A power station operator needs a wheeled inspection robot that patrols turbine halls by itself. It carries a daylight and a thermal camera on a head that rises, turns and tilts, to read gauges and find hot spots. People on the floor must be able to read a touch screen and stop the machine.

The halls are dusty, reach 40 °C and drip from overhead pipes. Routes have floor openings, cable covers, low pipes and people, perhaps lying down. The operator's technicians do all repairs with hand tools, and must reach the battery without taking down the camera lift. This is a middle-priced machine; uptime matters more than the last saving. Volume is 150 a year.

The maker builds special machinery. It has machining, fabrication and assembly shops, and suppliers for castings, plastics, rubber, printed parts, profiles and electronics.

Existing docks have a sprung tongue 82 mm wide and 110 mm long, floating 15 mm each way sideways. Its two contacts are 48 mm apart, 72 mm above the floor, and give 29 V at 15 A.

| Need | Target |
|---|---|
| Length, width | at most 900, 500 mm |
| Height, head lowered | at most 1.35 m at any tilt |
| Lens height | from 1.2 m or less to 1.35 m or more |
| Turning round | within a 1.0 m circle |
| Mass | at most 75 kg |
| Patrol speed | at least 0.8 m/s |
| Running time | 5 h at 150 W, 25.6 V supply |
| Camera movement | endless turn, 80° up and down, 30°/s |
| Added sensors on the cameras | 1 kg |
| Step to cross | 10 mm |
| Obstacles seen ahead | 100 mm high and up |
| Knock on either end | 500 N |
| Push on the raised head | 80 N without tipping |

---

**What the aisle and the cameras ask for**

The robot must be narrow, turn in its own length and still hold cameras high. These needs pull against each other, so heavy things go low. Without ballast I expect 58 to 65 kg, an estimate to be weighed. Steel plates under the tub bring the robot to about 68 kg, and I work with that.

| Choice | Taken | Rejected, and why |
|---|---|---|
| Steering | four fixed, driven wheels | steered front wheels at 45° and a 400 mm wheelbase turn about a point 400 mm beside the centreline, so the circle passes 1.2 m |
| Wheels | four of 180 mm | at a 10 mm step a 75 mm castor needs a push of 0.93 times its load; a 180 mm wheel needs 0.52 |
| Lift drive | ball screw, braked on the screw | on a belt hoist, a broken belt drops the head |
| Battery access | drawer to the rear | from above, deck and mast are in the way |
| Large covers | vacuum-formed ABS | injection moulds of this size don't pay at 150 a year |

**Four fixed wheels round a low battery**

Turning on the spot drags the tyres sideways. At 68 kg each carries 167 N. With rubber friction of 0.7, the drive's share is 0.73 × 0.7 × 167 N × 0.09 m = 7.7 N m a wheel. A 150 W motor at 3,000 rpm gives 0.48 N m; through 30:1 at 85% that is 12 N m. The wheel turns at 100 rpm: π × 0.18 m × 100/60 = 0.94 m/s.

Each axle runs in two 6004 bearings in its own housing, so the gearbox carries no wheel load. Their middles are only 12 mm apart. Weight and turning together put about 0.96 kN on the outer one, against a static rating of 5 kN.

The gearboxes leave 183 mm between them, and the battery tray is 177 mm wide. The pack holds 25.6 V × 40 Ah = 1,024 Wh; five hours at 150 W take 750 Wh.

There is no suspension. That saves width and parts, but on an uneven floor one wheel may lose its grip.

**Seeing the floor, and touching it gently**

The upper scanner looks out 260 mm above the floor and would miss a pipe or a lying person. A second one hangs upside down in the front wall and looks under the bumper, at 73 mm.

At the motors' full 0.94 m/s, braking at 0.4 g would take 113 mm, and about 50 ms of delay would add 47 mm. Drop sensors see the floor some 190 mm ahead of each tyre's contact, so 30 mm would remain for their own delay. With one wheel off the floor, braking falls to 0.3 g and nothing would remain. The drivers therefore hold speed ahead to 0.8 m/s, and the safety relay watches it; 109 mm of braking and 40 mm of delay then leave 41 mm. This needs a trial.

In reverse, in turns, with the lift up and with anything in the scanners' outer fields, speed is held to 0.3 m/s. With one wheel off the floor, braking then takes 15 mm of the bumper's 35 mm travel, which leaves about 65 ms for switch, relay and brakes. Each bumper slides on two rods. Their bushes lie 92 mm apart, so a knock at the tube's end jams them only above a friction of 92 / (2 × 214) = 0.21; dusty bushes must be tried. Rubber mounts between rods and tube take up weld distortion.

The dock's tongue passes under the bumper. Two horns, 120 mm apart at the mouth and 84 mm at the contacts, centre it.

**Raising the cameras without dropping them**

A 160 mm square aluminium tube slides 400 mm. A size 15 rail with two carriages guides it on a 40 × 80 profile, and four acetal pads steady it at the tower's top. The moving mass with 1 kg of added sensors is about 14 kg (estimate), or 137 N. The 0.32 N m motor, through 2:1 and a 5 mm lead at 85%, gives 680 N at its rated torque; its driver holds the thrust to 400 N, and to 800 N at peak. The 0.5 N m brake on the screw holds 0.5 × 2π/0.005 = 628 N, with or without the belt.

The column's cap stops 5 mm above the tower's lid. That keeps the robot low but makes a finger trap, so a soft safety edge under the rim stops the lift. How hard it pinches first must be measured before release.

**Turning and tilting the head**

Both axes use the same stepper, 2:1 belt and 50:1 worm. At 0.2 N m and 30% worm efficiency they give 0.2 × 100 × 0.3 = 6 N m, rated at 5. One kilogram at a camera window needs 0.56 N m. The worms lock themselves, so neither axis needs a brake. An eccentric pin sets each mesh.

The cameras sit in two pods on one through shaft. Their inner faces are 70 mm from the pan axis and the neck flange's corners reach 67.6 mm, so they tilt at every heading.

Added sensors are screwed to two M4 threads in the outer edge of each window's plate. The threads are blind, so the pods stay tight. There a sensor is at least 154 mm from the pan axis, clear of the neck at any tilt. Kept within 100 mm of the tilt axis, it adds no height, and 1 kg needs at most 1 N m.

**Materials and processes at 150 a year**

| Pieces | Material | Process and what it asks |
|---|---|---|
| Tub, deck, tray, sheet brackets | aluminium 5052-H32 | laser-cut, mostly bent; inside radius of one thickness |
| Base shell, plinth, tower flanks and front | ABS | vacuum formed, routed; draft, and a tower in two halves |
| Tower lid | ABS | milled from plate |
| Cap, pedestal, head housing | aluminium 6061-T6 | milled |
| Axle housings, side caps, pan sleeve | aluminium 6061-T6 | turned |
| Column, neck, spine, posts, pods | aluminium 6063-T6 | sawn profile |
| Axles; worms | C45; 16MnCr5 | turned; worms hardened and ground |
| Pan spindle, tilt shaft | stainless 303 | turned, milled |
| Bumper tube and bosses | steel S235 | bent and turned, welded |
| Ballast plates | steel S235 | laser-cut, painted |
| Bumper guides, column pads | acetal | turned; milled |
| Clamps, lugs, lens hoods | PA12 | laser-sintered; no tools |

Motors, gearboxes, rail, ball screw, bearings, worm wheels, wheels, scanners, cameras and battery are bought.

**Cables that move**

Two 6 mm cables hang in a loop inside the column, clamped at both ends, and end in a socket that the head plugs into. A slip ring allows endless turning. The camera leads rise onto the tilt axis and twist 90° each way.

**Building it and opening it**

Tub, ballast, bumper and wheels come first, then deck and electronics. The mast is built aside and set on the deck, followed by plinth, tower and head. Shell, rear cap and battery drawer go on last, because they come off first: two, two and four screws. The battery plugs itself in; the leads of the dock sensor and the rear bumper's switches are parted by hand.

**Against the brief**

The sums are for the robot with its ballast.

| Target | Verdict |
|---|---|
| Length, width | met: 791 × 452 mm over the bumpers |
| Height, lowered | met: 1,139 mm level, about 1,188 mm at the worst tilt |
| Lens height | met: 1,085 to 1,485 mm |
| Turning circle | met: 857 mm |
| Mass | to be tested: about 68 kg expected, ballast included, or 71 kg with the further plate below |
| Speed | met: 0.8 m/s ahead, held back from 0.94 m/s; 0.3 m/s in reverse |
| Running time | met on capacity; the draw is to be measured |
| Camera movement | met: endless, 90° each way, 40°/s |
| 1 kg of sensors | met: on M4 threads beside the windows, clear of the neck at any tilt; tilting needs at most 1 of 5 N m |
| 10 mm step | to be tested; it needs 6.9 of 12 N m a wheel |
| Obstacles ahead | met: seen from 73 mm up |
| 500 N knock | to be tested at the tube's end: 500 N × 152 mm / 614 mm³ = 124 MPa of the steel's 235, but the welded holes at the rods are still to be worked out; in the middle it gives 25 MPa |
| 80 N on the raised head | not yet met: sideways, about the middle of the tyres, it tips at 83 N at the tilt axis, but at 78 N at a tilted pod's top; a further ballast plate is needed |
| Dock | met: contacts 48 mm apart, 72 mm high, 95 mm in for the 110 mm tongue; heating at 15 A to be tested |
| Floor openings | to be tested |
| Heat, dust, drips | to be tested |
| Battery access | met: four screws, mast untouched |
| Screen and stops | stops met: front and rear, 600 and 730 mm up; reading the screen, 850 mm up, is to be tested |
| Hand-tool repairs | not shown for pressed bearings and bonded covers; spare units must be listed |
| Price | not costed |

Ballast is the price of a narrow base with raised cameras. Without it, a sideways push of 71 N (58 kg) to 79 N (65 kg) would tip the robot. Steel plates of 3.4 kg under the tub bring it to 68 kg: 68 × 9.81 × 0.185 / 1.485 = 83 N, if the centre of mass lies midway between the wheels. That is at the tilt axis; at the top of a tilted pod, 1,588 mm up, it is 78 N. A further plate must therefore be added, for 82 N there at 71.4 kg, and the braking reckoned again; then a push from each side must confirm it. One plate is drawn, which brings 65 kg to 68 kg; a robot of 58 kg needs three for that. The further plate makes it two or four, and four need longer screws. The ballast costs ground clearance: of the tub's 44 mm, 35 mm remain under the screw heads with two plates, or 29 mm with four. Braking is tied to it. At 6 N m a wheel the robot would slow at 0.42 g if it weighed 65 kg but 0.47 g at 58 kg, and with the lift up a wheel lifts at about 0.44 g. At 68 kg it slows at 0.40 g, but the braking must still be set after weighing.

An emergency stop on the back of the tower alone would be out of reach for someone in front. A second one, in series with it, sits below the screen, 600 mm above the floor. One other weak spot remains: the fan filters are changed with the shell off. Outside access must be drawn, or the operator asked.

design.py (build123d, millimetres) builds the pieces and their assembly, and ends with product, the parts list, where each made piece names the folder of its shop programs. Its other words: bodies: what moves as one, the first standing still; joins: how the copies of a body hold; joints: a tree, each at 0 in the pose drawn; stops: copies that meet at the end of a range; couples: gears, screws, belts and cables; rolls: how it runs on the floor; springs: their two ends; cables: drawn only; order: each copy with the way it comes from, and how far; show: about six seconds of the product at work; along: threaded on before the wire is fixed; yearly: how many are made in a year; spec: the ratings, loads, sizes and flows of such a product; drives: what moves each axis; tools: tool points with their payload; unit: two parts of one bought reducer or screw. Part 1 of 6:

FILE: design.py
"""Wheeled power plant inspection robot: four driven wheels, a lifting column and a pan-tilt head with two cameras.

The screen faces -y. The origin lies on the floor under the pan axis.
"""

import functools
import math

from build123d import *


def sin(degrees):
    return math.sin(math.radians(degrees))


def cos(degrees):
    return math.cos(math.radians(degrees))


def tan(degrees):
    return math.tan(math.radians(degrees))


def four(x, y, at=(0, 0)):
    """The corners of a pattern, x and y to each side of a point."""
    return [(at[0] + i * x, at[1] + k * y) for i in (-1, 1) for k in (-1, 1)]


def square_on(circle):
    """Four points at 45 degrees on a bolt circle."""
    return four(circle / 2 * cos(45), circle / 2 * cos(45))


def belt_span(length, small, large):
    """The distance between two pulleys of these pitch radii that a belt of this pitch length allows."""
    free = length - math.pi * (small + large)
    return (free + math.sqrt(free**2 - 8 * (large - small) ** 2)) / 4


UP, DOWN, RIGHT, LEFT, BACK, FRONT = (0, 0, 1), (0, 0, -1), (1, 0, 0), (-1, 0, 0), (0, 1, 0), (0, -1, 0)
SIDES = (1, -1)

# ---- Threads: ISO 262 coarse, clearance holes to ISO 273, heads to ISO 4762
PITCH = {3: 0.5, 4: 0.7, 5: 0.8, 6: 1, 8: 1.25}
CLEAR = {3: 3.4, 4: 4.5, 5: 5.5, 6: 6.6, 8: 9}
HEAD = {3: 5.5, 4: 7, 5: 8.5, 6: 10, 8: 13}
COUNTERBORE = {3: 6.5, 4: 8, 5: 10}
CLINCH = {3: (4.2, 6.3, 1.5), 4: (5.4, 7.9, 2), 5: (6.4, 8.7, 2), 6: (8.7, 11, 4)}  # shank, body, height
LEAD_IN, PRESS = 0.5, 0.02

# ---- Tub
TUB_T, TUB_HALF, TUB_END, TUB_Z, TUB_FLANGE = 2.5, 156, 290, 44, 186
FLOOR_Z = TUB_Z + TUB_T
BALLAST, BALLAST_SCREWS = (280, 520, 3), four(120, 245) + [(-120, 0), (120, 0)]  # width, length, thickness; the screws miss the gear motors
WALL_Y = 285  # outer face of each end wall
DECK_Z, DECK_T, DECK_W, DECK_L, DECK_R = 199, 4, 422, 678, 76
DECK_TOP = DECK_Z + DECK_T
DECK_SCREWS = four(172, 250) + four(172, 130)
TRIM_T, TRIM_GRIP, TRIM_DROP = 3, 7, 7
SKIRT_T, SKIRT_HALF, SKIRT_X, SKIRT_EAR, SKIRT_Z = 1.5, 96, 204, 120, (85, 193)
SKIRT_SCREWS = four(110, 20, (0, 155))  # y, z
DRIVER_SIZE, DRIVER_Z = (84, 116, 30), 140
PORT_Y, PORT_ZS, PORT_D = 82, (177, 160), 12
DRIVER_PORTS = [(s * PORT_Y, z) for s in SIDES for z in PORT_ZS]  # y, z
EYE_X, EYE_Z, EYE_RING, EYE_COLLAR = 122, 170, (20, 36), 20  # DIN 580 M8: a bar through each pair lifts the robot

# ---- Battery drawer: it slides out to the rear with its door and the rear bumper
DOORWAY_W, DOORWAY_TOP, DOOR_W, DOOR_TOP = 180, 186, 216, 191
DOOR_Y = WALL_Y - TUB_T  # inner face of the door, and of the front wall
DOOR_SCREWS = four(100, 50, (0, 120))  # x, z
BATTERY_W, BATTERY_L, BATTERY_H, TRAY_T, TRAY_H, TRAY_NOSE, PAD_T, PAD_SQUEEZE = 172, 310, 130, 2, 30, -178, 3, 1
BATTERY_Z = FLOOR_Z + TRAY_T + PAD_T - PAD_SQUEEZE
STRAP_T, STRAP_W, STRAP_X, STRAP_FOOT = 2, 25, 62, 175
STRAP_STUDS = four(STRAP_X, STRAP_FOOT - 7)
BATTERY_PLUG, PLUG_Z, SOCKET_Y, SOCKET_SCREWS = (48, 18, 14), 80, -190, [(-36, 0), (36, 0)]  # width, height, length
# Two pins on the tray's nose enter the socket's bracket before the plug meets, and carry the drawer. The socket floats on two sleeves, and has depth to spare
NOSE_PIN_X, NOSE_PIN_Z, NOSE_TAB_W, NOSE_TAB_Y = 62, 66, 28, TRAY_NOSE - 5
NOSE_PIN_D, NOSE_PIN_PLAY, NOSE_PIN_L, NOSE_PIN_TAPER, NOSE_PINS = 10, 0.5, 30, 9, [(s * NOSE_PIN_X, NOSE_PIN_Z) for s in SIDES]
SOCKET_FLOAT, PLUG_RESERVE, SOCKET_SLEEVE, SOCKET_WASHER = 1.5, 2, (4.2, 6, 3), (4.3, 12, 1)
# The dock has a sprung tongue, 82 wide and 110 long, that floats 15 to each side. It passes under the bumper, and the horns centre it
CONTACT_X, CONTACT_Z, CONTACT_BLOCK, CONTACT_SCREW_X, CONTACT_RELIEF = 24, 72, (130, 34, 12), 53, (-11, -9)
HORN_GAP, HORN_MOUTH, HORN_H, LUG_T, NUT_H, SPRING_WASHER_T = 84, 120, 40, 0.8, 5.2, 1.6
DOCK_SENSOR_Z, DOCK_SENSOR_D = 150, 12

# ---- Drop sensors: they lean out, and see the floor 190 ahead of each tyre
DROP_AT, DROP_TURN, DROP_LEAN, DROP_D, DROP_H, DROP_T = (130, 292), 35, 30, 18, 10, 2
DROP_FEET, DROP_WINDOW = [(-14, -29), (14, -29)], (24, 7)  # the window's diameter, and how far ahead it lies
BRACKET_T = 1.5
SPEAKER_Z, SPEAKER_EARS, MIC_AT, MIC_D = 170, 31, (67, 165), 10

# ---- Low scanner: it hangs upside down in a pocket of the front wall, and looks under the bumper, 73 above the floor
LOW_SCANNER_Y, LOW_SCANNER_Z, SCANNER_LEAD_Z = -299, 130, 19
POCKET_W, POCKET_Z, POCKET_BACK, POCKET_ROOF, POCKET_FLANGE = 67, (47, 134), -265, 18, 3
POCKET_SCREWS = [(s * x, z) for s in SIDES for x, z in ((24, 142), (43, 62))]  # x, z

# ---- Wheels
WHEEL_D, WHEEL_Y, TYRE_Z, RIM_D = 180, 200, (6, 52), 132  # z runs outward from the tub's wall
AXLE_Z = WHEEL_D / 2
# Axle and gear motor: 50 pilot, four M5 on a 70 circle, two 6004 bearings, keys to DIN 6885
PILOT_D, GEAR_SCREWS = 50, square_on(70)
AXLE_D, STUB_D, COLLAR_D, WHEEL_BEARING = 20, 14, 26, (20, 42, 12)
BEARING_Z, HUB_Z, HOUSING_FLANGE = -2, (28, 50), (84, 7)
BEARING_END = BEARING_Z + 2 * WHEEL_BEARING[2]
WHEEL_KEY, WHEEL_KEY_Z, DRIVE_KEY, DRIVE_KEY_Z = (6, 18, 3.5), 38.5, (5, 25, 3), -30  # width, length, depth of seat
HUB_CAP, CLIP_GROOVE = (36, 6), (44.5, 1.85)

# ---- Bumpers
BUMPER_D, BUMPER_WALL, BUMPER_Y, BUMPER_Z = 25, 1.5, 383, 115
BUMPER_STRAIGHT, BUMPER_R, BUMPER_SWEEP, BUMPER_TAIL = 304, 50, 56, 36
# Along each rod, z runs inward from the end wall. The travel stops the robot from 0.3 m/s, and the bushes lie far enough apart for a knock on a corner
ROD_X, ROD_D, ROD_TAIL_D, ROD_SHOULDER, ROD_PLAY, BUMPER_TRAVEL = 62, 16, 10, -5, 0.15, 35
GUIDE_NOSE, GUIDE_NOSE_D, GUIDE_L, GUIDE_D, GUIDE_FLANGE, GUIDE_FLAT, FLAG_D = 25, 26, 80, 32, (50, 14), 13, 40
# The tube rides on a rubber mount at each rod, which takes up what the welds pull, so that each rod follows its own bushes
TUBE_BOSS_L, CUSHION_D, CUSHION_H, CUSHION_PLATE, CUSHION_STUD = 16.5, 25, 20, 2, 18
GUIDE_SCREWS, NOSE_BUSH, TAIL_BUSH = square_on(40), (ROD_D, 18, 15), (ROD_TAIL_D, 12, 10)
BUSH_PRESS = 0.08  # the acetal still grips its steel bushes when it is warm
SPRING_D, SPRING_WIRE, SPRING_L, SPRING_FREE, SPRING_COILS = 13, 1.2, 70, 90, 18
SWITCH_T, SWITCH_Z = 6.4, GUIDE_L - 7.8  # subminiature switch: it trips 8.4 above its holes
SWITCH_SCREWS = [(s * 4.75, SWITCH_Z) for s in SIDES]

# ---- Base shell
WALL, BOND = 3, 0.2
SHELL_W, SHELL_L, SHELL_R, SHELL_Z, SHELL_CREASE, SHELL_TOP, SHELL_SLOPE = 440, 696, 85, 205, 297, 326, 38
SHELL_DRAFT = 1.2
SEAM_Y, SEAM_GAP = 190, 1
WINDOW_W, WINDOW_H, WINDOW_R, WINDOW_Z = 416, 58, 24, 249
BAND_T, BAND_LAP, BAND_WRAP, STRIP_H, STRIP_WRAP = 2, 7, 70, 7, 18
LIGHT_SLOT, LED_TAPE, CARRIER = (256, 4), (250, 8, 2), (262, 14, 7)
VENT_L, VENT_H, VENT_Y, VENT_ZS = 102, 7, 63, (232, 252, 272)
SONAR_D, SONAR_Y, SONAR_Z = 18, 275, 260
REAR_SONAR_X = 60
ANTENNAS, ANTENNA_D, ANTENNA_H = [(-130, 262), (130, 262)], 14, 160
OPENING = (236, 320, 20, -10)  # width, length, corner, middle in y
PLINTH_SCREWS = [(s * 134, y) for y in (-235, 12, SEAM_Y) for s in SIDES]
PLINTH_PILLARS, SEAM_PILLARS = PLINTH_SCREWS[:4], PLINTH_SCREWS[4:]
# The shell slides off forward and the rear cap rearward. Their top edges rest on the caps of the plinth's pillars, in a slot that takes
# the whole 5 of the sheet that they are formed from, and a hollow seal round their notch closes the gap to the plinth
NOTCH_W, NOTCH_Y, NOTCH_R, PILLAR_CAP, PILLAR_COLLAR, PLINTH_GAP = 282, (-250, 200), 7, (34, 5), 12, 6
SEAL_W, SEAL_H, SEAL_WALL, SEAL_MARGIN = 7, PLINTH_GAP + 0.3, 1.2, 0.5
# A gutter laps under the seam on each side, and leads what drips through it out past the deck's edge
GUTTER_W, GUTTER_H, GUTTER_WALL, GUTTER_CHANNEL, GUTTER_X, GUTTER_OUTLET = 26, 5, 2, 12, NOTCH_W / 2 + 0.5, 1.5
CAP_SCREWS, SHELL_SCREWS, SHELL_SPACER_H = [(-92, 298), (92, 298)], [(-85, -322), (85, -322)], 4
PAINT = 0.1  # room for the finish of a formed cover
PLINTH_Z = SHELL_TOP + PLINTH_GAP
PLINTH_W, PLINTH_Y, PLINTH_R, PLINTH_TOP, PLINTH_DRAFT = 309, (-295, 229), (46, 16), 357, 3

# ---- Tower
TOWER_Z, TOWER_TOP, TOWER_FOOT_HALF, TOWER_TOP_HALF = 350, 897, 161, 108
TOWER_NOSE, TOWER_TAIL, NOSE_R, TAIL_R, EDGE_R = -304, 240, 52, 16, 11
KNEE, KNEE_R, FRONT_LEAN, APRON_SLOPE, BACK_LEAN = (-174, 477), 130, 9, 26, 14.7
CROWN = 2400  # front and back are crowned for draft
FRONT_DRAW = 36  # the black front is drawn and trimmed from this far above the level
FRONT_MARGIN, FRONT_FLANGE, FLANK_GAP = 12, 32, 0.16
# The two flanks meet down the middle of the nose and the back in a seam that is bonded over straps
SEAM_STRAP, SEAM_STRAP_ZS = (40, 34), (378, 380, 862)  # nose, and back below and above the hatch
FOOT_LUGS, FOOT_LUG_W, FOOT_LUG_X, FOOT_LUG_Z, FOOT_SCREW_Z = (-170, 130), 30, 141, (338, 390), 344
HATCH_Z, HATCH_MARGIN, HATCH_FLANGE = (385, 865), 22, 24
HATCH_SCREW_ZS, STOP_Z, FRONT_STOP_Z, RELEASE_Z, STOP_HOLE = (440, 810), 730, 600, 650, 22.3
BUTTON_X, BUTTON_Y, BUTTON_D = 72, -257, 19
LID_Y, LID_TOP, LID_SPIGOT, LID_CHAMFER = (-108, 96), 902, 10, 2
LID_SCREWS = four(97, 25)
EDGE_W, EDGE_H, EDGE_SUNK, EDGE_LEAD, EDGE_BUSH_D = 184, 4, 2, (89.5, 38), 6  # a safety edge in the lid, under the rim of the cap
SCREEN_W, SCREEN_H, SCREEN_T, SCREEN_AT, SCREEN_LEAN = 230, 214, 12, (0, -188, 850), 16
PICTURE, PICTURE_UP, VESA = (170, 128), 11, four(37.5, 37.5)  # VESA 75
MOUNT_W, MOUNT_H, MOUNT_T, SCREEN_SOCKETS = 184, 196, 2, -62
MOUNT_FEET, MOUNT_SCREWS, SCREEN_PORT_Z = (760, 877), four(18, 67, (0, 817)), 776

# ---- Units on the deck: middle; width, length and height; and the way that the sockets face, in degrees from +x
UNITS = {
    "Computer": ((0, -165), (170, 104, 52), 0),
    "Converter": ((-138, -168), (52, 84, 30), 180),
    "Regulator": ((-136, 68), (40, 64, 26), 0),
    "Ethernet switch": ((138, -55), (54, 84, 26), 0),
    "Lift driver": ((-138, -55), (54, 86, 32), 180),
    "Radio": ((138, 137), (54, 60, 24), 0),
    "Inertial unit": ((-135, 148), (32, 36, 16), 0),
    "Gas module": ((146, 56), (36, 44, 48), 180),
    "Contactor": ((-58, 250), (46, 46, 58), 90),
    "Safety relay": ((55, 250), (45, 56, 70), 90),
    "Main fuse": ((0, 316), (24, 56, 26), -90),
    "Precharge resistor": ((-193, 188), (20, 40, 16), 0),
}
UNIT_EAR, STUD_H = 6, 4
STUDS = {"Main fuse": [(-2, -16), (-2, 16)], "Contactor": four(10, 10, (-2, 0))}
SCANNER_Y, SCANNER_SCREWS = -292, [(-22, 0), (22, 0)]
DECK_PORTS, GROMMET_D = [(-68, -252), (68, -252), (-125, 228), (125, 228)], 32
CONTROLLER_AT, CONTROLLER_SIZE, CONTROLLER_RISE, BOARD_T = (0, 166), (150, 90), 10, 1.6
CONTROLLER_HOLES = four(70, 40)
PLUG_ROW, PLUG_END = 39, 66
PLUGS = {
    **{name: (x, -PLUG_ROW) for name, x in (("sonar 2", -58), ("drives", -45), ("head", -27), ("limits", -6), ("buttons", 13), ("light", 29), ("sonar 1", 43), ("computer", 58))},
    **{name: (x, PLUG_ROW) for name, x in (("drop 1", -57), ("sonar 4", -44), ("sonar 6", -33), ("supply", -20), ("battery", -7), ("safety", 12), ("sonar 5", 30), ("sonar 3", 42), ("drop 2", 57))},
    "inertial": (-PLUG_END, -16), "fan 2": (-PLUG_END, 2), "dock": (-PLUG_END, 20), "gas": (PLUG_END, -10), "fan 1": (PLUG_END, 10),
}
FAN_X, FAN_Z, FAN_SIZE, FAN_T, FAN_HOLES = 202, 252, 60, 15, four(25, 25)
FAN_FEET, DUCT, DUCT_RIM = [(-11, -45), (-11, 45)], (120, 76, 15), 8
FILTER_T, FILTER_SUNK, FILTER_GRIP = 8, 1, 0.5

# ---- Lift
STROKE = 400
SPACER_H, LIFT_T, LIFT_W, LIFT_L, LIFT_FEET = 30, 15, 208, 192, four(92, 85)
LIFT_Z = DECK_TOP + SPACER_H
LIFT_TOP = LIFT_Z + LIFT_T
POSTS, POST_W, HEAD_PLATE_T = four(92, 60), 20, 8
HEAD_PLATE_TOP = TOWER_TOP - LID_SPIGOT
POST_L = HEAD_PLATE_TOP - HEAD_PLATE_T - LIFT_TOP
COLUMN_W, COLUMN_T, COLUMN_R, COLUMN_Z, COLUMN_SEAT = 160, 3, 8, 322, 159  # stock tube, its top milled to the seat's size
GUIDE_PAD, GUIDE_PAD_PLAY, GUIDE_PAD_SCREWS = (40, 13, 10), 0.15, [(-12, 87), (12, 87)]
BUFFER_D, BUFFER_H, BUFFER_AT = 25, 10, [(0, -71), (0, -63)]  # lower, upper
CARRIAGE_T, CARRIAGE_H, CARRIAGE_X = 12, 150, (-65, 65)
CARRIAGE_Y, CARRIAGE_Z = COLUMN_T - COLUMN_W / 2, LIFT_TOP + BUFFER_H
RAIL_H, RAIL_L, RAIL_Z, RAIL_HOLES = 28, 544, 262, [32 + 60 * k for k in range(9)]  # profile rail, size 15
BLOCK_ZS, BLOCK_HOLES = (293, 375), four(13, 13)
SPINE_W, SPINE_FACE, SLOT_LIP = 40, CARRIAGE_Y + CARRIAGE_T + RAIL_H, 4.5  # slotted profile 40 x 80, slot 8
SPINE_Y, SPINE_TOP, SPINE_CAP_T = SPINE_FACE + SPINE_W, CARRIAGE_Z + CARRIAGE_H + STROKE + BUFFER_H, 12
SPINE_PORTS = [(0, SPINE_Y + s * SPINE_W / 2) for s in (-1, 1)]
SENSOR_ZS, SENSOR_GAP = (290, 776), 2
LOOP_X, LOOP_HALF, LOOP_D, LOOP_YS, LOOP_GRIP = -50, 8, 6, (-54, 0), 0.4  # the two cables of the head
CLAMP, CLAMP_Y, CLAMP_Z = (32, 12, 10), sum(LOOP_YS) / 2, 820
WIPER_T, WIPER_SQUEEZE = 3, 0.5
SCREW_AT, SCREW_LEAD, SCREW_Z, SUPPORT_HOLES = (46, -38), 5, 260, square_on(44)  # ball screw 16 x 5 on an FK12 support
NUT_Z, NUT_BLOCK_H, NUT_HOLES = 290, 30, square_on(38)
NUT_BLOCK_SCREWS = [(SCREW_AT[0] + s * 14, NUT_Z + 24) for s in SIDES]  # x, z
COLUMN_SCREWS = four(57, 28, (0, 360))  # x, z
TOP_BEARING, SUPPORT_BEARING, SUPPORT_BEARING_Z, SUPPORT_SPACER = (10, 26, 8), (12, 28, 16), -10.5, 6.5  # a matched pair
LIFT_BELT, LIFT_BELT_Z, TEETH = (3, 225, 9), 218, (20, 40)  # pitch, length, width; teeth of each pair of pulleys
LIFT_SPAN = belt_span(LIFT_BELT[1], *(n * LIFT_BELT[0] / (2 * math.pi) for n in TEETH))
LIFT_MOTOR_AT, LIFT_MOTOR_HOLES = (SCREW_AT[0], SCREW_AT[1] + LIFT_SPAN), square_on(46)
LIFT_SHAFT_L, MOTOR_SEAT_T, MOTOR_RECESS = 25, 4, (44, 47, 6.5)  # the motor is sunk in the plate, so that its stock shaft passes right through its pulley
LIFT_KEY, PULLEY_KEY_Z, BRAKE_KEY = (3, 10, 1.8), 6, (2, 8, 1.2)  # DIN 6885
BRAKE_D, BRAKE_H, BRAKE_FLANGE, BRAKE_BORE, BRAKE_HOLES = 46, 28, 3, 6, [(20 * cos(a), 20 * sin(a)) for a in (90, 210, 330)]
BRAKE_KEY_Z = SPINE_TOP + SPINE_CAP_T + BRAKE_FLANGE + BRAKE_KEY[1] / 2

# ---- Cap, neck and pedestal
CAP_W, CAP_R, CAP_Z, CAP_TOP, STEP_W, STEP_TOP = 168, 12, 907, 926, 124, 944
CEILING, CAP_SCREW_Z = 918, 913
NECK_W, NECK_T, NECK_R, NECK_Z, NECK_TOP, NECK_SCREWS = 100, 3, 8, 942, 1000, four(39, 39)  # stock tube
FLANGE_W, FLANGE_R, FLANGE_TOP, PEDESTAL_D, PEDESTAL_TOP = 102, 11, 1005, 96, 1032
PAN_BEARING, PAN_BEARING_ZS, PAN_SEAL, PAN_SEAL_Z = (35, 47, 7), (940, 1010), (40, 52, 7), 1020.5
PAN_SEAT = PAN_BEARING[1] - PRESS
SLEEVE_D, SLEEVE_FLANGE, SLEEVE_SCREWS = 54, (86, 6), [(36 * cos(a), 36 * sin(a)) for a in (90, 210, 330)]
SLEEVE_Z, SLEEVE_TOP = PAN_BEARING_ZS[0], PAN_BEARING_ZS[1] + PAN_BEARING[2]
SPINDLE_Z, SPINDLE_FLANGE, SPINDLE_PILOT, SPINDLE_SCREWS = 879, (64, 5), 30, square_on(52)
PAN_RING_H, LOCK_NUT, PAN_READER_AT, READER_H, READER_EARS = 8, (30, 45, 9), (0, -32.5), 23.5, 13
PAN_RING_D, READER_GAP = 52, 0.5
PAN_RING_Z = SLEEVE_Z - PAN_RING_H
SLIP_Z, SLIP_EARS, SLIP_FEET, SLIP_LEG, ROTOR_D, ROTOR_SCREW_Z = 873, 17, 66, 54, 10.9, 882.5
AXIS_BOARD, AXIS_HOLES, BOSS_H, PAN_BOARD_Y, TILT_BOARD_AT = (64, 46), four(28, 19), 5, -50, (10, 12)
AXIS_PLUGS = {"in": (-12, -18), "out": (12, -18), "encoder": (-12, 18), "motor": (12, 18)}
# The head's plug meets its socket in the column as the cap goes on
HEAD_PLUG_AT, HEAD_PLUG_Z, HEAD_PLUG_NOSE, HEAD_PLUG_EARS = (LOOP_X, COLUMN_W / 2 - COLUMN_T - 8), 900, (20, 9, 9), 16
HEAD_SOCKET_Z, HEAD_SOCKET_SCREWS = 872, [(LOOP_X + s * 9, 880) for s in SIDES]  # x, z

# ---- Worm drive of pan and tilt: the wheel turns about z, the worm lies along y
MODULE, WHEEL_TEETH, WORM_D, WORM_L, BACKLASH = 1, 50, 16, 20, 0.03
HELIX = math.degrees(math.asin(MODULE / WORM_D))
WORM_LEAD = math.pi * MODULE / cos(HELIX)
GEAR_R = MODULE * WHEEL_TEETH / cos(HELIX) / 2
WORM_X, GEAR_FACE, GEAR_HUB, SHAFT_D, SHAFT_BORE = GEAR_R + WORM_D / 2, 10, (32, 10), 20, 11
GEAR_KEY = (4, 16, 2.5)
WORM_BEARING, WORM_BEARING_YS, WORM_NECK, WORM_END, WORM_FILLET = (8, 19, 6), (-22, 19), 11, 46, 0.5
WORM_SEAT = WORM_BEARING[1] - PRESS / 2
BRACKET_X, BRACKET_HALF, BRACKET_Z, BRACKET_GAP = (21.5, 61), 25, (-16, 17), 16
BRACKET_SCREWS, BRACKET_CLEAR, PLATE_SCREWS, PLATE_T = [(56, -8), (56, 8)], 5, [(48, -9), (48, 9)], 3
# The bracket swings about a dowel. An eccentric pin moves the worm 0.3 in or out, to set the mesh to its least play; the screws then clamp it
PIVOT_AT, PIVOT_D, ECCENTRIC_AT, ECCENTRIC_D, ECCENTRIC_THROW, PIN_GRIP = (56, 20), 4, (56, -19), 6, 0.6, 5
HEAD_BELT, HEAD_BELT_Y = (2, 140, 6), 35
HEAD_SPAN = belt_span(HEAD_BELT[1], *(n * HEAD_BELT[0] / (2 * math.pi) for n in TEETH))
STEPPER_X, STEPPER_HOLES = 38, four(15.5, 15.5)  # NEMA 17
STEPPER_Z = -math.sqrt(HEAD_SPAN**2 - (STEPPER_X - WORM_X) ** 2)

# ---- Head: sizes from the tilt axis, y the way that the cameras look
PAN, TILT, TILT_Z = -10, 4, 1085
HOUSING_HALF, HOUSING_Y, HOUSING_Z, HOUSING_R, HOUSING_WALL, HOUSING_END, HOUSING_FLOOR = 57, (-85, 50), (-51, 40), 8, 5, 9, 6
GASKET_T, GASKET_SQUEEZE, HEAD_LID_H, HEAD_LID_CHAMFER, HEAD_LID_POCKET = 1, 0.2, 13, 8, 10
HEAD_LID_SCREWS = [(s * 30, y) for s in SIDES for y in (HOUSING_Y[0] + 5, HOUSING_Y[1] - 5)]
INSIDE_HALF = HOUSING_HALF - HOUSING_WALL
SIDE_BORE, SIDE_FLANGE, SIDE_SCREWS = 58, (76, 4), square_on(67)
TILT_BEARING, TILT_SEAL, TILT_HALF, TILT_RING_X = (20, 32, 7), (20, 28, 4), 84, 33
# The bearings are pressed on the shaft, over its eased ends, and slide in their caps (G7). The one at the wheel stands on its cap's shoulder;
# a wave washer presses the other with 57 N, and takes up the 0.4 that the lengths may add up to either way
SHAFT_END_D, TILT_SLIP, WAVE_WASHER, WAVE_H, WAVE_GAP = 19.96, 0.02, (26.4, 31.6, 0.4), 1.6, 1.4
TILT_SEAT_L = TILT_BEARING[2] + WAVE_GAP
GEAR_X = BRACKET_Z[1] - INSIDE_HALF
# The cameras' leads rise through a window onto the tilt axis, and the shaft turns round them
LEAD_WINDOW, LEAD_WINDOW_TOP, LEAD_D, LEAD_BEND, LEAD_BUSH = 30, 3, 2.5, 8, (9, SHAFT_BORE - 0.05, 12)
LEAD_GRIP_D, LEAD_GRIP_L = 12.5, 10  # squeezed by an eighth in the shaft's end; it lines the pod's hub too
STOP_D, STOP_DEPTH, STOP_PIN_X, STOP_R, STOP_ANGLE = 6, 6, 45.5, 21.5, 109
POD_X, POD_W, POD_Y, POD_CORNER, POD_WALL, POD_INNER_WALL = 70, 84, (-80, 50), 5, 3, 5  # they swing 2.4 clear of the corners of flange and neck
POD_MIDDLE, POD_PORTS = POD_X + POD_W / 2, four(36, 36)
POD_HUB, POD_PILOT, POD_HUB_SCREWS = (44, 11), 26, square_on(34)
POD_REAR_L, POD_FRONT_T, LENS_OFFSET, PANE = 20, 8, 10, (48, 2)
HOOD_WALL, HOOD_L = 2, (2, 14)  # its length at the foot and at the top
SLED_T, CAMERA_SCREW_YS = 8, (-20, 20)
SHADE_T, SHADE_Y, SHADE_SCREWS, SHADE_GAP, SHADE_DROOP = 1.5, (-76, 80), four(24, 45, (0, -12)), 6, 7

# ---- Screws: diameter and length
SCREWS = {
    "ISO7380": {
        "Ballast screw": (5, 16), "Door screw": (5, 10), "Driver screw": (4, 8), "Skirt screw": (4, 8), "Speaker screw": (3, 8), "Guide screw": (4, 16), "Contact screw": (4, 12),
        "Flag screw": (4, 10), "Deck screw": (5, 10), "Unit screw": (4, 8), "Scanner screw": (3, 10), "Controller screw": (3, 6), "Socket screw": (4, 10),
        "Fan foot screw": (4, 8), "Nut block screw": (5, 20), "Column screw": (5, 12), "Slip ring screw": (3, 6), "Axis board screw": (3, 12),
        "Plate screw": (3, 8), "Stepper screw": (3, 6), "Camera screw": (3, 16), "Shade screw": (3, 12), "Plinth screw": (5, 30), "Drop screw": (4, 6),
        "Rear cap screw": (5, 12), "Mount screw": (4, 10), "Screen screw": (4, 8), "Hatch screw": (4, 12), "Shell screw": (4, 16), "Tower screw": (4, 10),
        "Spine cap screw": (8, 25), "Tilt drive screw": (4, 12), "Guide pad screw": (4, 16), "Head plug screw": (3, 6),
        "Pocket screw": (4, 10), "Nose pin screw": (5, 10),
    },
    "ISO4762": {
        "Gear screw": (5, 20), "Lift screw": (6, 55), "Foot screw": (5, 25), "Spine screw": (8, 35), "Rail screw": (4, 20),
        "Block screw": (4, 12), "Ball nut screw": (5, 20), "Support screw": (4, 20), "Sensor screw": (3, 12), "Brake screw": (3, 35),
        "Lift motor screw": (4, 10), "Neck screw": (6, 80), "Reader screw": (3, 8), "Pan drive screw": (4, 30), "Spindle screw": (4, 10),
        "Head lid screw": (3, 10), "Pod front screw": (3, 12), "Pod rear screw": (3, 10), "Lid screw": (4, 20),
        "Top clamp screw": (4, 20), "Sleeve screw": (4, 20),
    },
    "ISO10642": {
        "Hub screw": (6, 20), "Head plate screw": (5, 20), "Cap screw": (3, 8), "Side cap screw": (3, 8),
        "Pod hub screw": (4, 12), "Loop clamp screw": (4, 12), "Head socket screw": (3, 8),
    },
    "TAPPING": {
        "Switch screw": (2.2, 13), "Fan screw": (4.2, 9.5),
    },
    "ISO4026": {
        "Pulley screw": (3, 5), "Gear set screw": (3, 4), "Rotor screw": (3, 4), "Pod set screw": (5, 10),
    },
}


# ======================================================================== Features
BASE = (Align.CENTER, Align.CENTER, Align.MIN)
HANGING = (Align.CENTER, Align.CENTER, Align.MAX)
CUT = Mode.SUBTRACT


def facing(point, way=UP, across=None):
    """A place whose z points the given way."""
    z = Vector(way).normalized()
    x = Vector(across or (RIGHT if abs(z.X) < 0.9 else BACK))
    return Location(Plane(origin=point, z_dir=z, x_dir=x - z * x.dot(z)))


def on_z(points, z, way=UP):
    return [facing((x, y, z), way) for x, y in points]


def on_y(points, y, way):
    return [facing((x, y, z), way) for x, z in points]


def on_x(points, x, way):
    return [facing((x, y, z), way) for y, z in points]


def shifted(points, by):
    return [(x + by[0], y + by[1]) for x, y in points]


def within(frames, places):
    """Each place in each frame."""
    return [frame * place for frame in frames for place in places]


def in_plan(frames, points):
    """Where these points of each frame lie, seen from above."""
    return [(p.position.X, p.position.Y) for p in within(frames, on_z(points, 0))]


def sunk(places, depth):
    return [place * Pos(0, 0, -depth) for place in places]


def block(x, y, z, r=0, mode=Mode.ADD):
    """A box between two values on each axis, its upright edges rounded."""
    with BuildSketch(Plane.XY.offset(z[0])) as plan:
        with Locations((sum(x) / 2, sum(y) / 2)):
            RectangleRounded(x[1] - x[0], y[1] - y[0], r) if r else Rectangle(x[1] - x[0], y[1] - y[0])
    extrude(plan.sketch, amount=z[1] - z[0], mode=mode)


def span(width, middle=0):
    return middle - width / 2, middle + width / 2


def disc(d, z0, z1, at=((0, 0),), mode=Mode.ADD):
    with Locations(*[(x, y, z0) for x, y in at]):
        Cylinder(d / 2, z1 - z0, align=BASE, mode=mode)


def boss(d, height, places):
    with Locations(*places):
        Cylinder(d / 2, height, align=BASE)


def drill(d, depth, places):
    with Locations(*places):
        Cylinder(d / 2, depth, align=HANGING, mode=CUT)


def tap(d, depth, places):
    """A blind thread, drilled three pitches deeper."""
    drill(d, depth, places)
    drill(d - PITCH[d], depth + 3 * PITCH[d], places)


def counterbore(d, depth, places, head=None):
    drill(CLEAR[d], depth, places)
    drill(COUNTERBORE[d], head or d + 0.5, places)


def countersink(d, depth, places):
    """For a screw to ISO 10642."""
    drill(CLEAR[d], depth, places)
    with Locations(*places):
        Cone(d / 2, 1.12 * d, 0.62 * d, align=HANGING, mode=CUT)


def lead_in(d, places):
    with Locations(*places):
        Cone(d / 2, d / 2 + LEAD_IN, LEAD_IN, align=HANGING, mode=CUT)


def hexagon(flats, z0, z1, mode=Mode.ADD):
    with BuildSketch(Plane.XY.offset(z0)) as plan:
        RegularPolygon(flats / 2, 6, major_radius=False)
    extrude(plan.sketch, amount=z1 - z0, mode=mode)


def turned(profile):
    """Revolves points (radius, z) about z."""
    with BuildSketch(Plane.XZ) as half:
        Polygon(*profile, align=None)
    revolve(half.sketch, Axis.Z)


def stepped(*steps, chamfer=LEAD_IN):
    """Points (radius, z) along steps (diameter, from, to), with a chamfer on each corner that stands out."""
    points = []
    for k, (d, z0, z1) in enumerate(steps):
        way = math.copysign(1, z1 - z0)
        for z, other, inward in ((z0, k - 1, 1), (z1, k + 1, -1)):
            drop = way * (d - steps[other][0]) / 2 if 0 <= other < len(steps) else 9
            edge = [(d / 2 - way * chamfer, z), (d / 2, z + inward * way * chamfer)]
            points += edge[::inward] if drop > 1.4 else [(d / 2, z)]
    return points


def key_seat(key, d, z):
    """A seat for a parallel key on the +x side of a shaft along z."""
    with BuildSketch(Plane.YZ.offset(d / 2 - key[2])) as seat:
        with Locations((0, z)):
            SlotOverall(key[1], key[0], rotation=90)
    extrude(seat.sketch, amount=d, mode=CUT)


def folded(points, t, plane):
    """The section of a sheet bent along these points of its middle, with an inside radius of one thickness."""
    line = [Vector(*p) for p in points]
    ways = [(b - a).normalized() for a, b in zip(line, line[1:])]
    left = [Vector(-w.Y, w.X) for w in ways]
    mitres = [left[0], *((a + b) / (1 + a.dot(b)) for a, b in zip(left, left[1:])), left[-1]]
    with BuildSketch(plane) as section:
        outline = [p - m * t / 2 for p, m in zip(line, mitres)] + [p + m * t / 2 for p, m in zip(line, mitres)][::-1]
        Polygon(*[(p.X, p.Y) for p in outline], align=None)
        for p, m, a, b in zip(line[1:], mitres[1:], ways, ways[1:]):
            for side in SIDES:
                fillet(section.vertices().sort_by_distance(p + m * side * t / 2)[0], t if side * a.cross(b).Z > 0 else 2 * t)
    return section.sketch


def octagon(half_x, half_y, corner, at=(0, 0)):
    quarter = [(half_x, half_y - corner), (half_x - corner, half_y)]
    return shifted([(i * x, k * y) for i, k in ((1, 1), (-1, 1), (-1, -1), (1, -1)) for x, y in quarter[:: i * k]], at)


# ======================================================================== Standard parts
def make_cap_screw(d, length):
    with BuildPart() as screw:
        turned([(0, -length), (0.38 * d, -length), (d / 2, 0.12 * d - length), (d / 2, 0), (HEAD[d] / 2, 0), (HEAD[d] / 2, 0.9 * d), (HEAD[d] / 2 - 0.1 * d, d), (0, d)])
        hexagon(0.8 * d, 0.45 * d, d, CUT)
    return screw.part


def make_button_screw(d, length):
    with BuildPart() as screw:
        turned([(0, -length), (0.38 * d, -length), (d / 2, 0.12 * d - length), (d / 2, 0), (0.95 * d, 0), (0.95 * d, 0.08 * d), (0.75 * d, 0.36 * d), (0.4 * d, 0.55 * d), (0, 0.55 * d)])
        hexagon(0.62 * d, 0.2 * d, d, CUT)
    return screw.part


def make_flat_screw(d, length):
    with BuildPart() as screw:
        turned([(0, -length), (0.4 * d, -length), (d / 2, 0.1 * d - length), (d / 2, -0.62 * d), (1.12 * d, 0), (0, 0)])
        hexagon(0.62 * d, -0.44 * d, 0, CUT)
    return screw.part


def make_set_screw(d, length):
    with BuildPart() as screw:
        turned([(0, -length), (0.38 * d, -length), (d / 2, 0.12 * d - length), (d / 2, 0), (0, 0)])
        hexagon(d / 2, -0.39 * length, 0, CUT)
    return screw.part


def make_tapping_screw(d, length):
    with BuildPart() as screw:
        turned([(0, -length), (0.1 * d, -length), (d / 2, 0.8 * d - length), (d / 2, 0), (0.95 * d, 0), (0.95 * d, 0.48 * d), (0.62 * d, 0.83 * d), (0, 0.83 * d)])
    return screw.part


SCREW_SHAPES = {"ISO4762": make_cap_screw, "ISO7380": make_button_screw, "ISO10642": make_flat_screw, "ISO4026": make_set_screw, "TAPPING": make_tapping_screw}


def make_ring(bore, d, height, z=0):
    with BuildPart() as ring:
        disc(d, z, z + height)
        disc(bore, z, z + height, mode=CUT)
    return ring.part


def make_nut(d, flats, height):
    with BuildPart() as nut:
        hexagon(flats, 0, height)
        disc(d, 0, height, mode=CUT)
    return nut.part


def make_clinch_nut(d):
    shank, body, height = CLINCH[d]
    with BuildPart() as nut:
        disc(body, 0, height)
        disc(shank, -0.9, 0)
        disc(d, -0.9, height, mode=CUT)
    return nut.part


def make_standoff(d, flats, length):
    with BuildPart() as standoff:
        hexagon(flats, 0, length)
        disc(d, -2 * d, 0)
        drill(d, min(3 * d, length - 2), [Pos(0, 0, length)])
    return standoff.part


def make_stud(d, length):
    """A self-clinching stud; its head lies flush in the sheet."""
    with BuildPart() as pin:
        turned([(0, 0), (d / 2, 0), (d / 2, length - 0.12 * d), (0.38 * d, length), (0, length)])
    return pin.part


def make_dowel(d, length):
    with BuildPart() as dowel:
        turned([(0, 0), *stepped((d, 0, length), chamfer=0.1 * d), (0, length)])
    return dowel.part


def make_key(key):
    with BuildPart() as body:
        with BuildSketch(Plane.YZ):
            SlotOverall(key[1], key[0], rotation=90)
        extrude(amount=key[0])
    return body.part


def make_eye_bolt():
    """The collar seats on z = 0, and the ring lies in the xz plane."""
    inner, outer = EYE_RING
    with BuildPart() as bolt:
        turned([(0, -13), (3.2, -13), (4, -12.2), (4, 0), (EYE_COLLAR / 2, 0), (EYE_COLLAR / 2, 2.7), (2.2, 6), (0, 6)])
        with Locations(Location((0, 0, outer / 2), (90, 0, 0))):
            Torus((outer + inner) / 4, (outer - inner) / 4)
    return bolt.part


def make_slot_nut():
    """Its shoulders bear on the lips at z = 0, and the slot runs along x."""
    half = [(3.9, 1.2), (3.9, 0), (6.75, 0), (6.75, -4), (4.35, -6.4)]
    with BuildPart() as nut:
        with BuildSketch(Plane.YZ.offset(-8)):
            Polygon(*half[::-1], *[(-y, z) for y, z in half], align=None)
        extrude(amount=22, dir=RIGHT)
        with Locations((11.65, 0, -5.95)):
            Sphere(1.75)
        disc(4, -7, 2, mode=CUT)
    return nut.part


def make_ring_terminal():
    """The wire leaves along +x."""
    with BuildPart() as terminal:
        disc(12, 0, LUG_T)
        block((0, 12), span(4), (0, LUG_T))
        boss(4.9, 10.5, [facing((11, 0, 2), RIGHT)])
        disc(6.4, 0, LUG_T, mode=CUT)
    return terminal.part


def race(bearing):
    return bearing[0] + 0.32 * (bearing[1] - bearing[0])


def make_inner_ring(bearing):
    return make_ring(bearing[0], race(bearing), bearing[2])


def make_outer_ring(bearing):
    """With its seals, which lie a little below the faces."""
    bore, d, width = bearing
    inside, lip = race(bearing) / 2 + 0.05, d / 2 - 0.12 * (d - bore)
    with BuildPart() as ring:
        turned([(inside, 0.3), (lip, 0.3), (lip, 0), (d / 2, 0), (d / 2, width), (lip, width), (lip, width - 0.3), (inside, width - 0.3)])
    return ring.part


EXTERNAL_CIRCLIP_T = 1.2  # ring thickness
EXTERNAL_CIRCLIP_LUG = 4  # height of the lugs, across the ring
EXTERNAL_CIRCLIP_B = 2.6  # ring's width opposite the gap
EXTERNAL_CIRCLIP_HOLE = 2  # plier holes
EXTERNAL_CIRCLIP_WIDE = 4  # width of a lug, along the ring
EXTERNAL_CIRCLIP_GROOVE = 19  # groove diameter
EXTERNAL_CIRCLIP_GAP = 3.6  # gap between the lugs, fitted


def make_external_circlip_ring():
    inner = EXTERNAL_CIRCLIP_GROOVE / 2  # it sits on the groove's floor
    across = EXTERNAL_CIRCLIP_GAP / 2 + EXTERNAL_CIRCLIP_WIDE / 2  # from the middle to a plier hole
    with BuildPart() as ring:
        with BuildSketch() as flat:
            with Locations((0, 0.2 * EXTERNAL_CIRCLIP_B)):
                Circle(inner + 0.8 * EXTERNAL_CIRCLIP_B)  # off centre: the ring thins towards its lugs
            with Locations((-across, -0.6 * inner), (across, -0.6 * inner)):
                Rectangle(EXTERNAL_CIRCLIP_WIDE, inner + EXTERNAL_CIRCLIP_LUG, align=(Align.CENTER, Align.MAX))
            Circle(inner + EXTERNAL_CIRCLIP_LUG, mode=Mode.INTERSECT)
            Circle(inner, mode=Mode.SUBTRACT)
            Rectangle(EXTERNAL_CIRCLIP_GAP, inner + 2 * EXTERNAL_CIRCLIP_LUG, align=(Align.CENTER, Align.MAX), mode=Mode.SUBTRACT)
            fillet(flat.vertices(), 0.15 * EXTERNAL_CIRCLIP_B)
            down = math.sqrt((inner + EXTERNAL_CIRCLIP_LUG - EXTERNAL_CIRCLIP_HOLE) ** 2 - across**2)
            with Locations((-across, -down), (across, -down)):
                Circle(EXTERNAL_CIRCLIP_HOLE / 2, mode=Mode.SUBTRACT)  # for the pliers
        extrude(amount=EXTERNAL_CIRCLIP_T)
    return ring.part


INTERNAL_CIRCLIP_T = 1.75  # ring thickness
INTERNAL_CIRCLIP_LUG = 5.9  # height of the lugs, across the ring
INTERNAL_CIRCLIP_B = 4.1  # ring's width opposite the gap
INTERNAL_CIRCLIP_HOLE = 2.5  # plier holes
INTERNAL_CIRCLIP_GROOVE = 44.5  # groove diameter
INTERNAL_CIRCLIP_GAP = 7.1  # gap between the lugs, fitted


def make_internal_circlip_ring():
    outer = INTERNAL_CIRCLIP_GROOVE / 2  # it presses on the groove's floor
    reach, across = outer - INTERNAL_CIRCLIP_LUG + INTERNAL_CIRCLIP_HOLE, INTERNAL_CIRCLIP_GAP / 2 + INTERNAL_CIRCLIP_HOLE  # a plier hole from the middle of the ring, and of the gap
    turn = math.asin(across / reach)
    with BuildPart() as ring:
        with BuildSketch() as flat:
            Circle(outer + INTERNAL_CIRCLIP_B)
            with Locations((0, -0.2 * INTERNAL_CIRCLIP_B)):
                Circle(outer - 0.8 * INTERNAL_CIRCLIP_B, mode=Mode.SUBTRACT)  # off centre: the ring thins towards its lugs
            with Locations(Location((0, 0, 0), (0, 0, math.degrees(turn)))):
                with Locations((-INTERNAL_CIRCLIP_GAP / 4, -outer)):
                    Rectangle(2 * INTERNAL_CIRCLIP_HOLE + INTERNAL_CIRCLIP_GAP / 2, 2 * INTERNAL_CIRCLIP_LUG)
            mirror(about=Plane.YZ)
            Circle(outer, mode=Mode.INTERSECT)
            Rectangle(INTERNAL_CIRCLIP_GAP, 2 * outer, align=(Align.CENTER, Align.MAX), mode=Mode.SUBTRACT)
            fillet(flat.vertices(), 0.2 * INTERNAL_CIRCLIP_B)
            with Locations(*[(side * across, -reach * math.cos(turn)) for side in (-1, 1)]):
                Circle(INTERNAL_CIRCLIP_HOLE / 2, mode=Mode.SUBTRACT)  # for the pliers
        extrude(amount=INTERNAL_CIRCLIP_T)
    return ring.part


def make_shaft_seal(seal):
    bore, d, width = seal
    with BuildPart() as ring:
        turned([(d / 2, 0), (d / 2, width), (bore / 2 + 0.6, width), (bore / 2, 0.35 * width), (bore / 2, 0.2 * width), (bore / 2 + 1.3, 0.2 * width), (bore / 2 + 1.6, width - 1.2), (d / 2 - 1.2, width - 1.2), (d / 2 - 1.2, 0)])
    return ring.part


def make_wave_washer():
    """Three waves, at its working height; it is 3 high when free."""
    bore, d, t = WAVE_WASHER
    rise = (WAVE_H - t) / 2
    edges = [Edge.make_spline([(r * cos(a), r * sin(a), rise + rise * cos(3 * a)) for a in range(0, 360, 10)], periodic=True) for r in (bore / 2, d / 2)]
    with BuildPart() as washer:
        extrude(Face.make_surface_from_curves(*edges), amount=t, dir=UP)
    return washer.part


def make_grommet(hole, t):
    with BuildPart() as grommet:
        turned([(hole / 2 - 2, -2), (hole / 2, -2), (hole / 2 + 1, 0), (hole / 2, 0), (hole / 2, t), (hole / 2 + 2, t), (hole / 2 + 2, t + 2), (hole / 2 - 2, t + 2)])
    return grommet.part


def pulley_radius(belt, teeth):
    return teeth * belt[0] / (2 * math.pi) - 0.127 * belt[0]


def hub_middle(belt):
    return belt[2] / 2 + 4.5


def make_pulley(belt, teeth, bore, hub, key=None):
    """The belt's middle lies on z = 0 and the hub above it, with its set screw and keyway along +x."""
    pitch, _, width = belt
    radius, half = pulley_radius(belt, teeth), width / 2 + 0.3
    with BuildPart() as pulley:
        with BuildSketch():
            Circle(radius)
            with PolarLocations(radius - 0.06 * pitch, teeth):
                Circle(0.3 * pitch, mode=CUT)
        extrude(amount=half, both=True)
        disc(2 * radius + 4, half, half + 0.7)
        disc(2 * radius + 4, -half - 0.7, -half)
        disc(hub, half, width / 2 + 8)
        disc(bore, -width, 2 * width + 8, mode=CUT)
        if key:
            block((0, bore / 2 + key[0] - key[2] + 0.2), span(key[0]), (-width, 2 * width + 8), mode=CUT)
        drill(3, hub / 2, [facing((hub / 2, 0, hub_middle(belt)), RIGHT)])
    return pulley.part


def make_belt(belt, distance):
    """Round the large pulley at the origin and the small one on +x; it is drawn without its teeth."""
    with BuildPart() as band:
        for grow, mode in ((0.35 * belt[0], Mode.ADD), (0.02, CUT)):
            small, large = (pulley_radius(belt, n) + grow for n in TEETH)
            c = (large - small) / distance
            s = math.sqrt(1 - c * c)
            with BuildSketch():
                with BuildLine():
                    ThreePointArc((large * c, large * s), (-large, 0), (large * c, -large * s))
                    ThreePointArc((distance + small * c, small * s), (distance + small, 0), (distance + small * c, -small * s))
                    for side in SIDES:
                        Line((large * c, side * large * s), (distance + small * c, side * small * s))
                make_face()
            extrude(amount=belt[2] / 2, both=True, mode=mode)
    return band.part


def make_panel_part(d, length, *head):
    """A barrel behind the panel's face at z = 0, and steps (diameter, height) in front of it."""
    with BuildPart() as part:
        disc(d, -length, 0)
        z = 0
        for across, height in head:
            disc(across, z, z + height)
            z += height
        fillet(part.edges().sort_by(Axis.Z)[-1], min(head[-1][1] / 2, head[-1][0] / 5))
    return part.part


# ======================================================================== Chassis
def make_tub():
    x, top, low = TUB_HALF - TUB_T / 2, DECK_Z - TUB_T / 2, TUB_Z + TUB_T / 2
    with BuildPart() as tub:
        extrude(folded([(-TUB_FLANGE, top), (-x, top), (-x, low), (x, low), (x, top), (TUB_FLANGE, top)], TUB_T, Plane.XZ), amount=TUB_END, both=True)
        drill(PILOT_D + 0.3, TUB_T, CORNERS)
        drill(CLEAR[5], TUB_T, within(CORNERS, on_z(GEAR_SCREWS, 0)))
        drill(CLINCH[4][0], TUB_T, within(FLANKS, on_x(WALL_SCREWS, TUB_HALF, RIGHT)))
        drill(PORT_D, TUB_T, within(FLANKS, on_x(DRIVER_PORTS, TUB_HALF, RIGHT)))
        drill(CLINCH[5][0], TUB_T, on_z(DECK_SCREWS, DECK_Z) + on_z(BALLAST_SCREWS, FLOOR_Z))
    return tub.part


def make_ballast_plate():
    """Hangs under the tub, z = 0. The screws are long enough for three of them."""
    width, length, t = BALLAST
    with BuildPart() as plate:
        block(span(width), span(length), (-t, 0), 10)
        disc(CLEAR[5], -t, 0, BALLAST_SCREWS, CUT)
    return plate.part


def end_wall():
    """Lies flat: x across the robot, y up."""
    block(span(2 * (TUB_HALF - TUB_T - 0.1)), (FLOOR_Z + 0.1, DECK_Z - 0.5), (0, TUB_T), TUB_T + 0.5)
    disc(CLEAR[8], 0, TUB_T, [(s * EYE_X, EYE_Z) for s in SIDES], CUT)


def guide_holes():
    """Each guide floats in them, and is tightened with the bumper pushed home."""
    for side in SIDES:
        disc(GUIDE_NOSE_D + 1, 0, TUB_T, [(side * ROD_X, BUMPER_Z)], CUT)
        disc(CLEAR[4], 0, TUB_T, shifted(GUIDE_SCREWS, (side * ROD_X, BUMPER_Z)), CUT)


def make_front_wall():
    grille = [(0, 0)] + [(r * cos(a), r * sin(a)) for r, step in ((9, 60), (18, 30)) for a in range(0, 360, step)]
    with BuildPart() as wall:
        end_wall()
        guide_holes()
        disc(5.5, 0, TUB_T, shifted(grille, (0, SPEAKER_Z)), CUT)
        disc(CLEAR[3], 0, TUB_T, [(s * SPEAKER_EARS, SPEAKER_Z) for s in SIDES], CUT)
        disc(MIC_D + 0.2, 0, TUB_T, [MIC_AT], CUT)
        block(span(POCKET_W + 1), (0, POCKET_Z[1] + 0.5), (0, TUB_T), 1, CUT)
        disc(CLINCH[4][0], 0, TUB_T, POCKET_SCREWS, CUT)
    return wall.part

LOW_SCANNER = facing((0, LOW_SCANNER_Y, LOW_SCANNER_Z), DOWN, LEFT)
POCKET_PORT = facing((0, POCKET_BACK, LOW_SCANNER_Z - SCANNER_LEAD_Z), BACK)


def make_scanner_pocket():
    """Closes the notch in the front wall. The low scanner is screwed under its roof."""
    (low, top), front = POCKET_Z, -WALL_Y - POCKET_FLANGE
    with BuildPart() as pocket:
        block(span(POCKET_W), (front, POCKET_BACK + TUB_T), POCKET_Z)
        block(span(POCKET_W), (LOW_SCANNER_Y - POCKET_ROOF / 2, POCKET_BACK), (LOW_SCANNER_Z, top), 2)
        with BuildSketch(Plane.XZ.offset(WALL_Y)):
            with Locations((0, 100)):
                RectangleRounded(POCKET_W + 15, 96, 5)
            with Locations((0, POCKET_SCREWS[1][1])):
                SlotCenterToCenter(2 * POCKET_SCREWS[1][0], 14)
        extrude(amount=POCKET_FLANGE)
        block(span(POCKET_W - 2 * TUB_T), (front, POCKET_BACK), (low + 2, LOW_SCANNER_Z), mode=CUT)
        drill(CLEAR[4], POCKET_FLANGE, on_y(POCKET_SCREWS, front, FRONT))
        disc(CLEAR[3], LOW_SCANNER_Z, top, in_plan([LOW_SCANNER], SCANNER_SCREWS), CUT)
        drill(PORT_D, TUB_T, sunk([POCKET_PORT], -TUB_T))
    return pocket.part


def make_rear_wall():
    with BuildPart() as wall:
        end_wall()
        block(span(DOORWAY_W), (0, DOORWAY_TOP), (0, TUB_T), 4, CUT)
        disc(CLINCH[5][0], 0, TUB_T, DOOR_SCREWS, CUT)
    return wall.part


def make_battery_door():
    """Lies flat like the walls."""
    with BuildPart() as door:
        block(span(DOOR_W), (FLOOR_Z, DOOR_TOP), (0, TUB_T), 6)
        guide_holes()
        disc(CLEAR[5], 0, TUB_T, DOOR_SCREWS, CUT)
        disc(22, 0, TUB_T, [(s * CONTACT_X, CONTACT_Z) for s in SIDES], CUT)
        disc(CLEAR[4], 0, TUB_T, [(s * CONTACT_SCREW_X, CONTACT_Z) for s in SIDES], CUT)
        disc(DOCK_SENSOR_D + 0.3, 0, TUB_T, [(0, DOCK_SENSOR_Z)], CUT)
    return door.part


def make_side_skirt():
    """Covers a wheel driver; it is open below for air."""
    inner, outer = TUB_HALF + SKIRT_T / 2, SKIRT_X - SKIRT_T / 2
    line = [(inner, -SKIRT_EAR), (inner, -SKIRT_HALF), (outer, -SKIRT_HALF), (outer, SKIRT_HALF), (inner, SKIRT_HALF), (inner, SKIRT_EAR)]
    with BuildPart() as skirt:
        extrude(folded(line, SKIRT_T, Plane.XY.offset(SKIRT_Z[0])), amount=SKIRT_Z[1] - SKIRT_Z[0], dir=UP)
        drill(CLEAR[4], SKIRT_T, on_x(SKIRT_SCREWS, TUB_HALF + SKIRT_T, RIGHT))
    return skirt.part


def unit_ears(size, along=1):
    reach = size[1] / 2 + UNIT_EAR
    return [(0, s * reach) if along else (s * reach, 0) for s in SIDES]


WALL_SCREWS = SKIRT_SCREWS + shifted(unit_ears(DRIVER_SIZE, along=0), (0, DRIVER_Z))  # y, z


def make_deck():
    with BuildPart() as deck:
        block(span(DECK_W), span(DECK_L), (0, DECK_T), DECK_R)
        disc(CLEAR[5], 0, DECK_T, DECK_SCREWS, CUT)
        disc(GROMMET_D, 0, DECK_T, DECK_PORTS, CUT)
        disc(CLINCH[6][0], 0, DECK_T, LIFT_FEET, CUT)
        disc(CLEAR[3], 0, DECK_T, shifted(SCANNER_SCREWS, (0, SCANNER_Y)), CUT)
        disc(CLINCH[5][0], 0, DECK_T, PLINTH_SCREWS + CAP_SCREWS, CUT)
        disc(CLEAR[4], 0, DECK_T, SHELL_SCREWS, CUT)
        disc(4, 0, DECK_T, UNIT_SCREWS + FAN_SCREWS + in_plan(DROPS, DROP_FEET), CUT)
        disc(DROP_WINDOW[0], 0, DECK_T, in_plan(DROPS, [(0, DROP_WINDOW[1])]), CUT)
        disc(3, 0, DECK_T, shifted(CONTROLLER_HOLES, CONTROLLER_AT), CUT)
        block((-22, 76), span(130), (0, DECK_T), 15, CUT)  # with the battery out, the lift motor's screws are reached through here
    return deck.part


def make_edge_trim():
    with BuildPart() as trim:
        block(span(DECK_W + 2 * TRIM_T), span(DECK_L + 2 * TRIM_T), (-TRIM_DROP, DECK_T + TRIM_T), DECK_R + TRIM_T)
        chamfer(trim.faces().sort_by(Axis.Z)[0].edges(), TRIM_T)
        block(span(DECK_W), span(DECK_L), (0, DECK_T), DECK_R, CUT)
        block(span(DECK_W - 2 * TRIM_GRIP), span(DECK_L - 2 * TRIM_GRIP), (-TRIM_DROP, DECK_T + TRIM_T), DECK_R - TRIM_GRIP, CUT)
    return trim.part


def make_battery_tray():
    """A channel that slides on the tub's floor, z = 0."""
    side, low, nose = BATTERY_W / 2 + 0.5 + TRAY_T / 2, TRAY_T / 2, NOSE_TAB_Y + TRAY_T / 2
    with BuildPart() as tray:
        extrude(folded([(-side, TRAY_H), (-side, low), (side, low), (side, TRAY_H)], TRAY_T, Plane.XZ.offset(-TRAY_NOSE)), amount=DOOR_Y - TRAY_NOSE, dir=BACK)
        for x, _ in NOSE_PINS:
            extrude(folded([(TRAY_NOSE, low), (nose, low), (nose, TRAY_H)], TRAY_T, Plane.YZ.offset(x)), amount=NOSE_TAB_W / 2, both=True)
        drill(CLEAR[5], TRAY_T, on_y(shifted(NOSE_PINS, (0, -FLOOR_Z)), NOSE_TAB_Y, FRONT))
        block(span(BATTERY_W - 60), span(BATTERY_L - 50), (0, TRAY_T), 15, CUT)
        block(span(BATTERY_W - 60), (STRAP_FOOT + 10, DOOR_Y - 20), (0, TRAY_T), 15, CUT)
        disc(4, 0, TRAY_T, STRAP_STUDS, CUT)
    return tray.part


NOSE_PIN_PROFILE = [(0, 0), *[((NOSE_PIN_D - NOSE_PIN_PLAY) / 2, z) for z in (0, NOSE_PIN_L - NOSE_PIN_TAPER)], (1.5, NOSE_PIN_L), (0, NOSE_PIN_L)]


def make_nose_pin():
    """Its taper finds the bracket's hole from 3.5 off."""
    with BuildPart() as pin:
        turned(NOSE_PIN_PROFILE)
        tap(5, 10, [facing((0, 0, 0), DOWN)])
    return pin.part


def make_battery_pad():
    with BuildPart() as pad:
        block(span(BATTERY_W - 14), span(BATTERY_L - 8), (0, PAD_T), 6)
        block(span(BATTERY_W - 60), span(BATTERY_L - 50), (0, PAD_T), 15, CUT)
    return pad.part


def make_battery_strap():
    y, top, low = BATTERY_L / 2 + 0.5 + STRAP_T / 2, PAD_T - PAD_SQUEEZE + BATTERY_H + STRAP_T / 2, STRAP_T / 2
    with BuildPart() as strap:
        extrude(folded([(-STRAP_FOOT, low), (-y, low), (-y, top), (y, top), (y, low), (STRAP_FOOT, low)], STRAP_T, Plane.YZ), amount=STRAP_W / 2, both=True)
        disc(CLEAR[4], 0, STRAP_T, [(0, y) for x, y in STRAP_STUDS if x > 0], CUT)
    return strap.part


def make_battery():
    width, height, length = BATTERY_PLUG
    with BuildPart() as pack:
        block(span(BATTERY_W), span(BATTERY_L), (0, BATTERY_H), 8)
        chamfer(pack.faces().sort_by(Axis.Z)[-1].edges(), 3)
        block(span(width), (-BATTERY_L / 2 - length, -BATTERY_L / 2), span(height, PLUG_Z - BATTERY_Z))  # load, return, switch and CAN
        block(span(30), (BATTERY_L / 2, BATTERY_L / 2 + 10), span(14, PLUG_Z - BATTERY_Z))  # keyed charge plug
    return pack.part


def make_battery_socket():
    """Seats on z = 0. Its funnel takes the pack's plug as the drawer closes."""
    width, height, length = BATTERY_PLUG
    mouth = -BATTERY_L / 2 - PLUG_RESERVE - SOCKET_Y
    with BuildPart() as socket:
        block(span(width + 8), span(height + 8), (0, mouth), 2)
        block(span(2 * SOCKET_SCREWS[1][0] + 12), span(14), (0, 9), 2)
        block(span(width), span(height), (-10, 0), 2)
        block(span(width + 0.4), span(height + 0.4), (mouth - length, mouth), mode=CUT)
        chamfer(socket.faces().sort_by(Axis.Z)[-1].inner_wires()[0].edges(), 3)
        disc(4, 0, 9, SOCKET_SCREWS, CUT)
    return socket.part
